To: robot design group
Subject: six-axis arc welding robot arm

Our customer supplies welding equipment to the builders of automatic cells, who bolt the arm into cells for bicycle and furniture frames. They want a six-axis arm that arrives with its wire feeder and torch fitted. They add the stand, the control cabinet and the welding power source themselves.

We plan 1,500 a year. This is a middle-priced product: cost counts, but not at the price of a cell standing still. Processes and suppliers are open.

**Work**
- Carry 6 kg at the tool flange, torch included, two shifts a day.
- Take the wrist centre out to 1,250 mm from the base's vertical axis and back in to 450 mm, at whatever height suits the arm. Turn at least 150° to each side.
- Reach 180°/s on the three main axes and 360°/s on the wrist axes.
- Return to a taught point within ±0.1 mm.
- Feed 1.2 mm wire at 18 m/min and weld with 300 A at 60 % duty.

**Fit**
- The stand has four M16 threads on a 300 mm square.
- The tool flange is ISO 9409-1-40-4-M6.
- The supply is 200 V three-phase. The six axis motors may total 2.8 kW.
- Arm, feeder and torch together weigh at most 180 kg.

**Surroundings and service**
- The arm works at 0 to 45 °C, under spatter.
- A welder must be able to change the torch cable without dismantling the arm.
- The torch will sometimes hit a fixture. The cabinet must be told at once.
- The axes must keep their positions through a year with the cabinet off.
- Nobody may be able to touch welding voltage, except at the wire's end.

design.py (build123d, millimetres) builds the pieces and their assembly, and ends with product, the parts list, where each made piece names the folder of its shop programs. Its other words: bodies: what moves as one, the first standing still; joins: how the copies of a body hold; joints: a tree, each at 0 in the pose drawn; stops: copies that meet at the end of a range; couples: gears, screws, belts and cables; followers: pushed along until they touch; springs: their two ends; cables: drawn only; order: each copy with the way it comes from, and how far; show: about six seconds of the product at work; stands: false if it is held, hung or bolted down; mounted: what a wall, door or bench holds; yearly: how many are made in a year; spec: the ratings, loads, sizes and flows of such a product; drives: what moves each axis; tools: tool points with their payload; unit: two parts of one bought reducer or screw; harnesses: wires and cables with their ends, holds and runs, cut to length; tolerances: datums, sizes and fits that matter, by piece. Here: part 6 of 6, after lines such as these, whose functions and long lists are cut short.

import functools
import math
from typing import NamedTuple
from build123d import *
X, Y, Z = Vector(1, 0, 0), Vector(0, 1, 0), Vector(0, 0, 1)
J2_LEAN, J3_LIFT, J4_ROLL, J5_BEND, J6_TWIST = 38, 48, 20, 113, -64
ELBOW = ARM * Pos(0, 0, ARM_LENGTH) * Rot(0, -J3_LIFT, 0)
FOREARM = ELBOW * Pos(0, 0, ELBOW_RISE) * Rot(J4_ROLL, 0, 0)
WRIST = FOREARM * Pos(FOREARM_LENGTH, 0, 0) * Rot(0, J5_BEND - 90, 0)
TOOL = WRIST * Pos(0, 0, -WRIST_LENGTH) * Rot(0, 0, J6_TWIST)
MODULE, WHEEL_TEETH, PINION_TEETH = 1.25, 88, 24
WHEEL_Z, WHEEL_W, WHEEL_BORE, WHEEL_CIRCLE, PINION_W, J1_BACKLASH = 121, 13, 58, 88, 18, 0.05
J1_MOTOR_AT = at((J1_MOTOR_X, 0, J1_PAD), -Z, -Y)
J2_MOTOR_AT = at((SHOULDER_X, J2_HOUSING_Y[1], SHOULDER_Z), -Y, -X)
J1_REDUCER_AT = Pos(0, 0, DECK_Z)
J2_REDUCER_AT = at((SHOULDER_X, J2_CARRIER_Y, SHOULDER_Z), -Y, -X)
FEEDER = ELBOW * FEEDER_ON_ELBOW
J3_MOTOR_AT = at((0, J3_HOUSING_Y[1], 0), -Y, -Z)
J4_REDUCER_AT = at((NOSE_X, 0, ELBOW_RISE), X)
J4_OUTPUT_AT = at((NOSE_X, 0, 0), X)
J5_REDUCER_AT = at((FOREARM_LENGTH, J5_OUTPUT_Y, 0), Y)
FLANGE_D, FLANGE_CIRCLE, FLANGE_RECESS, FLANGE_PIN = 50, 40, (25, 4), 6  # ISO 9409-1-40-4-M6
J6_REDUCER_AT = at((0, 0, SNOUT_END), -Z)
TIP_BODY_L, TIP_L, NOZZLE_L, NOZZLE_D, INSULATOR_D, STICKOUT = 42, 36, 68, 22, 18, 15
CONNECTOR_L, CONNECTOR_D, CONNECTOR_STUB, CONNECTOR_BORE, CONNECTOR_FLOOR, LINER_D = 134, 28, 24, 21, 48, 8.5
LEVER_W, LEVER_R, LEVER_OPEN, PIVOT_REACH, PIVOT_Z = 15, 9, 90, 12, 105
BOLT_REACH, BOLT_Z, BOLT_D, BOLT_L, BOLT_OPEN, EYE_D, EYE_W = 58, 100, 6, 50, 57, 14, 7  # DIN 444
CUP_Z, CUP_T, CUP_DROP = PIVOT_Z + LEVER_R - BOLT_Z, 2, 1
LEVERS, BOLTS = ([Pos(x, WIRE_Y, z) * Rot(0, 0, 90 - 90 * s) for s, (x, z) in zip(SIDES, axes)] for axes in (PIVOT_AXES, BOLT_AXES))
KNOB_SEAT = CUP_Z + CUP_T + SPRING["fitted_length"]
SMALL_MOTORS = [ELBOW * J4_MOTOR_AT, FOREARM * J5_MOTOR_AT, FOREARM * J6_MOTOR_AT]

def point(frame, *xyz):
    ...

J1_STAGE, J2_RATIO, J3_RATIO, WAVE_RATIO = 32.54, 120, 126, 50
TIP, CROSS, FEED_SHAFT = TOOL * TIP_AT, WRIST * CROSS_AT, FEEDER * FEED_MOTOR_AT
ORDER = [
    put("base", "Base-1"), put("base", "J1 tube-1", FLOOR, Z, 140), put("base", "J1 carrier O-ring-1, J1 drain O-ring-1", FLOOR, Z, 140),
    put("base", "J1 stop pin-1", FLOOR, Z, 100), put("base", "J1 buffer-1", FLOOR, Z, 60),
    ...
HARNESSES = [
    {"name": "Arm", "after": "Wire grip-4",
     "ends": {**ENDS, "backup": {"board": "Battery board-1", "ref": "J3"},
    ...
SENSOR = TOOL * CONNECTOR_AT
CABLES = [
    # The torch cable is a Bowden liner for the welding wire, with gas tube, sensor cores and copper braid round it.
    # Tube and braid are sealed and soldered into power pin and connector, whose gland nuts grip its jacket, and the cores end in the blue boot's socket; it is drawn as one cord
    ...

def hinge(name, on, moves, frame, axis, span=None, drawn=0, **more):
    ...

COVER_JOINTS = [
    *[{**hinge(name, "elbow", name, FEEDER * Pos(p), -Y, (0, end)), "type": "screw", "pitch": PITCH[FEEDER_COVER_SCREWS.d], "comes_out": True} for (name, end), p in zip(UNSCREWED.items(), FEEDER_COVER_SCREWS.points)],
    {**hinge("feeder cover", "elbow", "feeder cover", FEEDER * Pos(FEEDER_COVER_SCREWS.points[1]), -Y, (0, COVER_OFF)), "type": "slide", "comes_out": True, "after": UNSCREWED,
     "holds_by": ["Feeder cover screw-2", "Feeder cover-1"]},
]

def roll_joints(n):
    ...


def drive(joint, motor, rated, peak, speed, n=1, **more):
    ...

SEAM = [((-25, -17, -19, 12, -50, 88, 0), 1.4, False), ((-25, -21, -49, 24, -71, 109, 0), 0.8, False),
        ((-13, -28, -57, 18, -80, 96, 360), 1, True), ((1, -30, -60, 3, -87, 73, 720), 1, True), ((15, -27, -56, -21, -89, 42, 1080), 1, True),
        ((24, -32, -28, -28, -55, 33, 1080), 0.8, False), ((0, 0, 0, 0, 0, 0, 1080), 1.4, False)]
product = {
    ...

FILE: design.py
    "joints": [
        hinge("J1", "base", "turret", J1_REDUCER_AT, Z, (-170, 170)),
        hinge("J2", "turret", "lower arm", J2_REDUCER_AT, -Z, (-90, 155), J2_LEAN),
        hinge("J3", "lower arm", "elbow", ELBOW, -Y, (-80, 115), J3_LIFT),
        hinge("J4", "elbow", "forearm", FOREARM * J4_OUTPUT_AT, Z, (-180, 180), J4_ROLL),
        hinge("J5", "forearm", "wrist", WRIST, Y, (-140, 140), J5_BEND),
        # The ranges are the bare arm's: with the wrist folded the torch can reach the forearm, and the taught path keeps it clear.
        hinge("J6", "wrist", "flange", WRIST * J6_REDUCER_AT, -Z, (-360, 360), J6_TWIST),
        hinge("wire feed", "elbow", "feed pinion", FEED_SHAFT, Z),
        hinge("J1 wheel", "turret", "J1 wheel", Pos(0, 0, WHEEL_Z), Z), hinge("J1 rotor", "turret", "J1 rotor", J1_MOTOR_AT, -Z),
        hinge("J2 rotor", "turret", "J2 rotor", J2_MOTOR_AT, -Z), hinge("J3 rotor", "elbow", "J3 rotor", ELBOW * J3_MOTOR_AT, Z),
        hinge("J4 input", "elbow", "J4 input", ELBOW * J4_REDUCER_AT, Z), hinge("J4 rotor", "elbow", "J4 rotor", SMALL_MOTORS[0], Z),
        hinge("J5 input", "forearm", "J5 input", FOREARM * J5_REDUCER_AT, Z), hinge("J5 rotor", "forearm", "J5 rotor", SMALL_MOTORS[1], Z),
        hinge("J6 input", "wrist", "J6 input", WRIST * J6_REDUCER_AT, -Z), hinge("cross shaft", "wrist", "cross shaft", CROSS, Z), hinge("J6 rotor", "forearm", "J6 rotor", SMALL_MOTORS[2], Z),
        *COVER_JOINTS, *roll_joints(1), *roll_joints(2),
    ],
    "couples": [
        {"follows": "J1 wheel", "drive": "J1", "ratio": -J1_STAGE, "between": ["J1 centre gear-1", "J1 carrier-1"], "unit": True},
        {"follows": "J1 rotor", "drive": "J1 wheel", "ratio": -WHEEL_TEETH / PINION_TEETH, "between": ["J1 pinion-1", "J1 wheel-1"]},
        {"follows": "J2 rotor", "drive": "J2", "ratio": -J2_RATIO, "between": ["J2 input gear-1", "J2 case-1"], "unit": True},
        {"follows": "J3 rotor", "drive": "J3", "ratio": -J3_RATIO, "between": ["J3 input gear-1", "J3 carrier-1"], "unit": True},
        *[{"follows": f"{axis} input", "drive": axis, "ratio": -WAVE_RATIO, "between": [f"{axis} wave generator-1", f"{axis} output-1"], "unit": True} for axis in ("J4", "J5", "J6")],
        {"follows": "cross shaft", "drive": "J6 input", "ratio": 1, "between": ["Mitre gear-1", "Mitre gear-2"]},
        # The J6 belt passes J5, so its motor also turns once with each turn of J5; only its drive says so
        *[{"follows": f"{axis} rotor", "drive": driver, "between": [f"Motor pulley-{n}", f"{axis} pulley-1"], "belt": f"{axis} belt-1"}
          for n, (axis, driver) in enumerate((("J4", "J4 input"), ("J5", "J5 input"), ("J6", "cross shaft")), 1)],
        *[{"follows": f"drive roll {n}", "drive": "wire feed", "ratio": -1, "between": [f"Roll gear-{n}", "Feed pinion-1"]} for n in (1, 2)],
        *[{"follows": f"pressure roller {n}", "drive": f"drive roll {n}", "between": [f"Roller outer ring-{n}", f"Drive roll-{n}"], "friction": True} for n in (1, 2)],  # through the wire between them
    ],
    "followers": [{"joint": f"spring cup {n}", "between": [f"Spring cup-{n}", f"Pressure lever-{n}"], "toward": -1} for n in (1, 2)],
    "stops": [{"joint": f"{joint} {n}", "at": end, "between": [f"{moving}-{n}", fixed]} for n in (1, 2) for joint, end, moving, fixed in (
        ("pressure lever", 0, "Roller outer ring", f"Drive roll-{n}"), ("pressure lever", LEVER_OPEN, "Pressure lever", "Rest pin-3"),
        ("pressure bolt", BOLT_OPEN, "Pressure knob", f"Rest pin-{n}"))],
    "springs": [{"copy": f"Pressure spring-{n}", "from": [f"spring cup {n}", point(FEEDER * bolt, 0, 0, CUP_Z + CUP_T)], "to": [f"pressure bolt {n}", point(FEEDER * bolt, 0, 0, KNOB_SEAT)]} for n, bolt in enumerate(BOLTS, 1)],
    "drives": [
        drive("J1", "J1", 230, 680, 210), drive("J2", "J2", 412, 1030, 210), drive("J3", "J3", 160, 480, 210),
        drive("J4", "J4", 17, 52, 420), drive("J5", "Wrist", 16, 39, 420), drive("J6", "Wrist", 7, 18, 600, 2, **{"with": "J5"}),
        {"joint": "wire feed", "by": ["Feed motor-1", "Feed motor shaft-1"], "rated": 3, "peak": 6, "speed": 1080},
    ],
    "tools": [{"on": "Tool flange-1", "at": point(TOOL, 0, 0, 0), "payload_kg": 4}],  # on top of the 2 kg of torch and bracket: 6 kg in all
    "harnesses": HARNESSES,
    "cables": CABLES,
    "order": ORDER,
    "show": [{"move": dict(zip(("J1", "J2", "J3", "J4", "J5", "J6", "wire feed"), angles)), "seconds": seconds, "steady": welding} for angles, seconds, welding in SEAM],
    "tolerances": {name: {"general": "ISO 2768-mK", "datums": [[0, 22, 0], [0, FLANGE_RECESS[0] / 2, 1.5]], "features": [{"at": [FLANGE_CIRCLE / 2, 0, z], "d": d, "size": "H7", "position": 0.025}]}
                   for name, z, d in (("Tool flange", 5, FLANGE_PIN), ("Torch bracket", -5, FLANGE_PIN - 0.02))},
    "stands": False,
    "mounted": ["Base-1"],
    "spec": {"grams": 161000,
             "volts": 200, "watts": 2800, "ambient": 45, "mates": [["Base-1", "holes 300"], ["Tool flange-1", "PCD 40"]],
             "flows": [{"of": "argon", "bar": 0.1, "in": point(SENSOR, 0, 0, CONNECTOR_FLOOR - 5), "out": point(TIP, 5.5, 0, NOZZLE_L + 9), "bore": 2}]},  # the torch's share of the way; valve, hose and torch cable lie before it
}
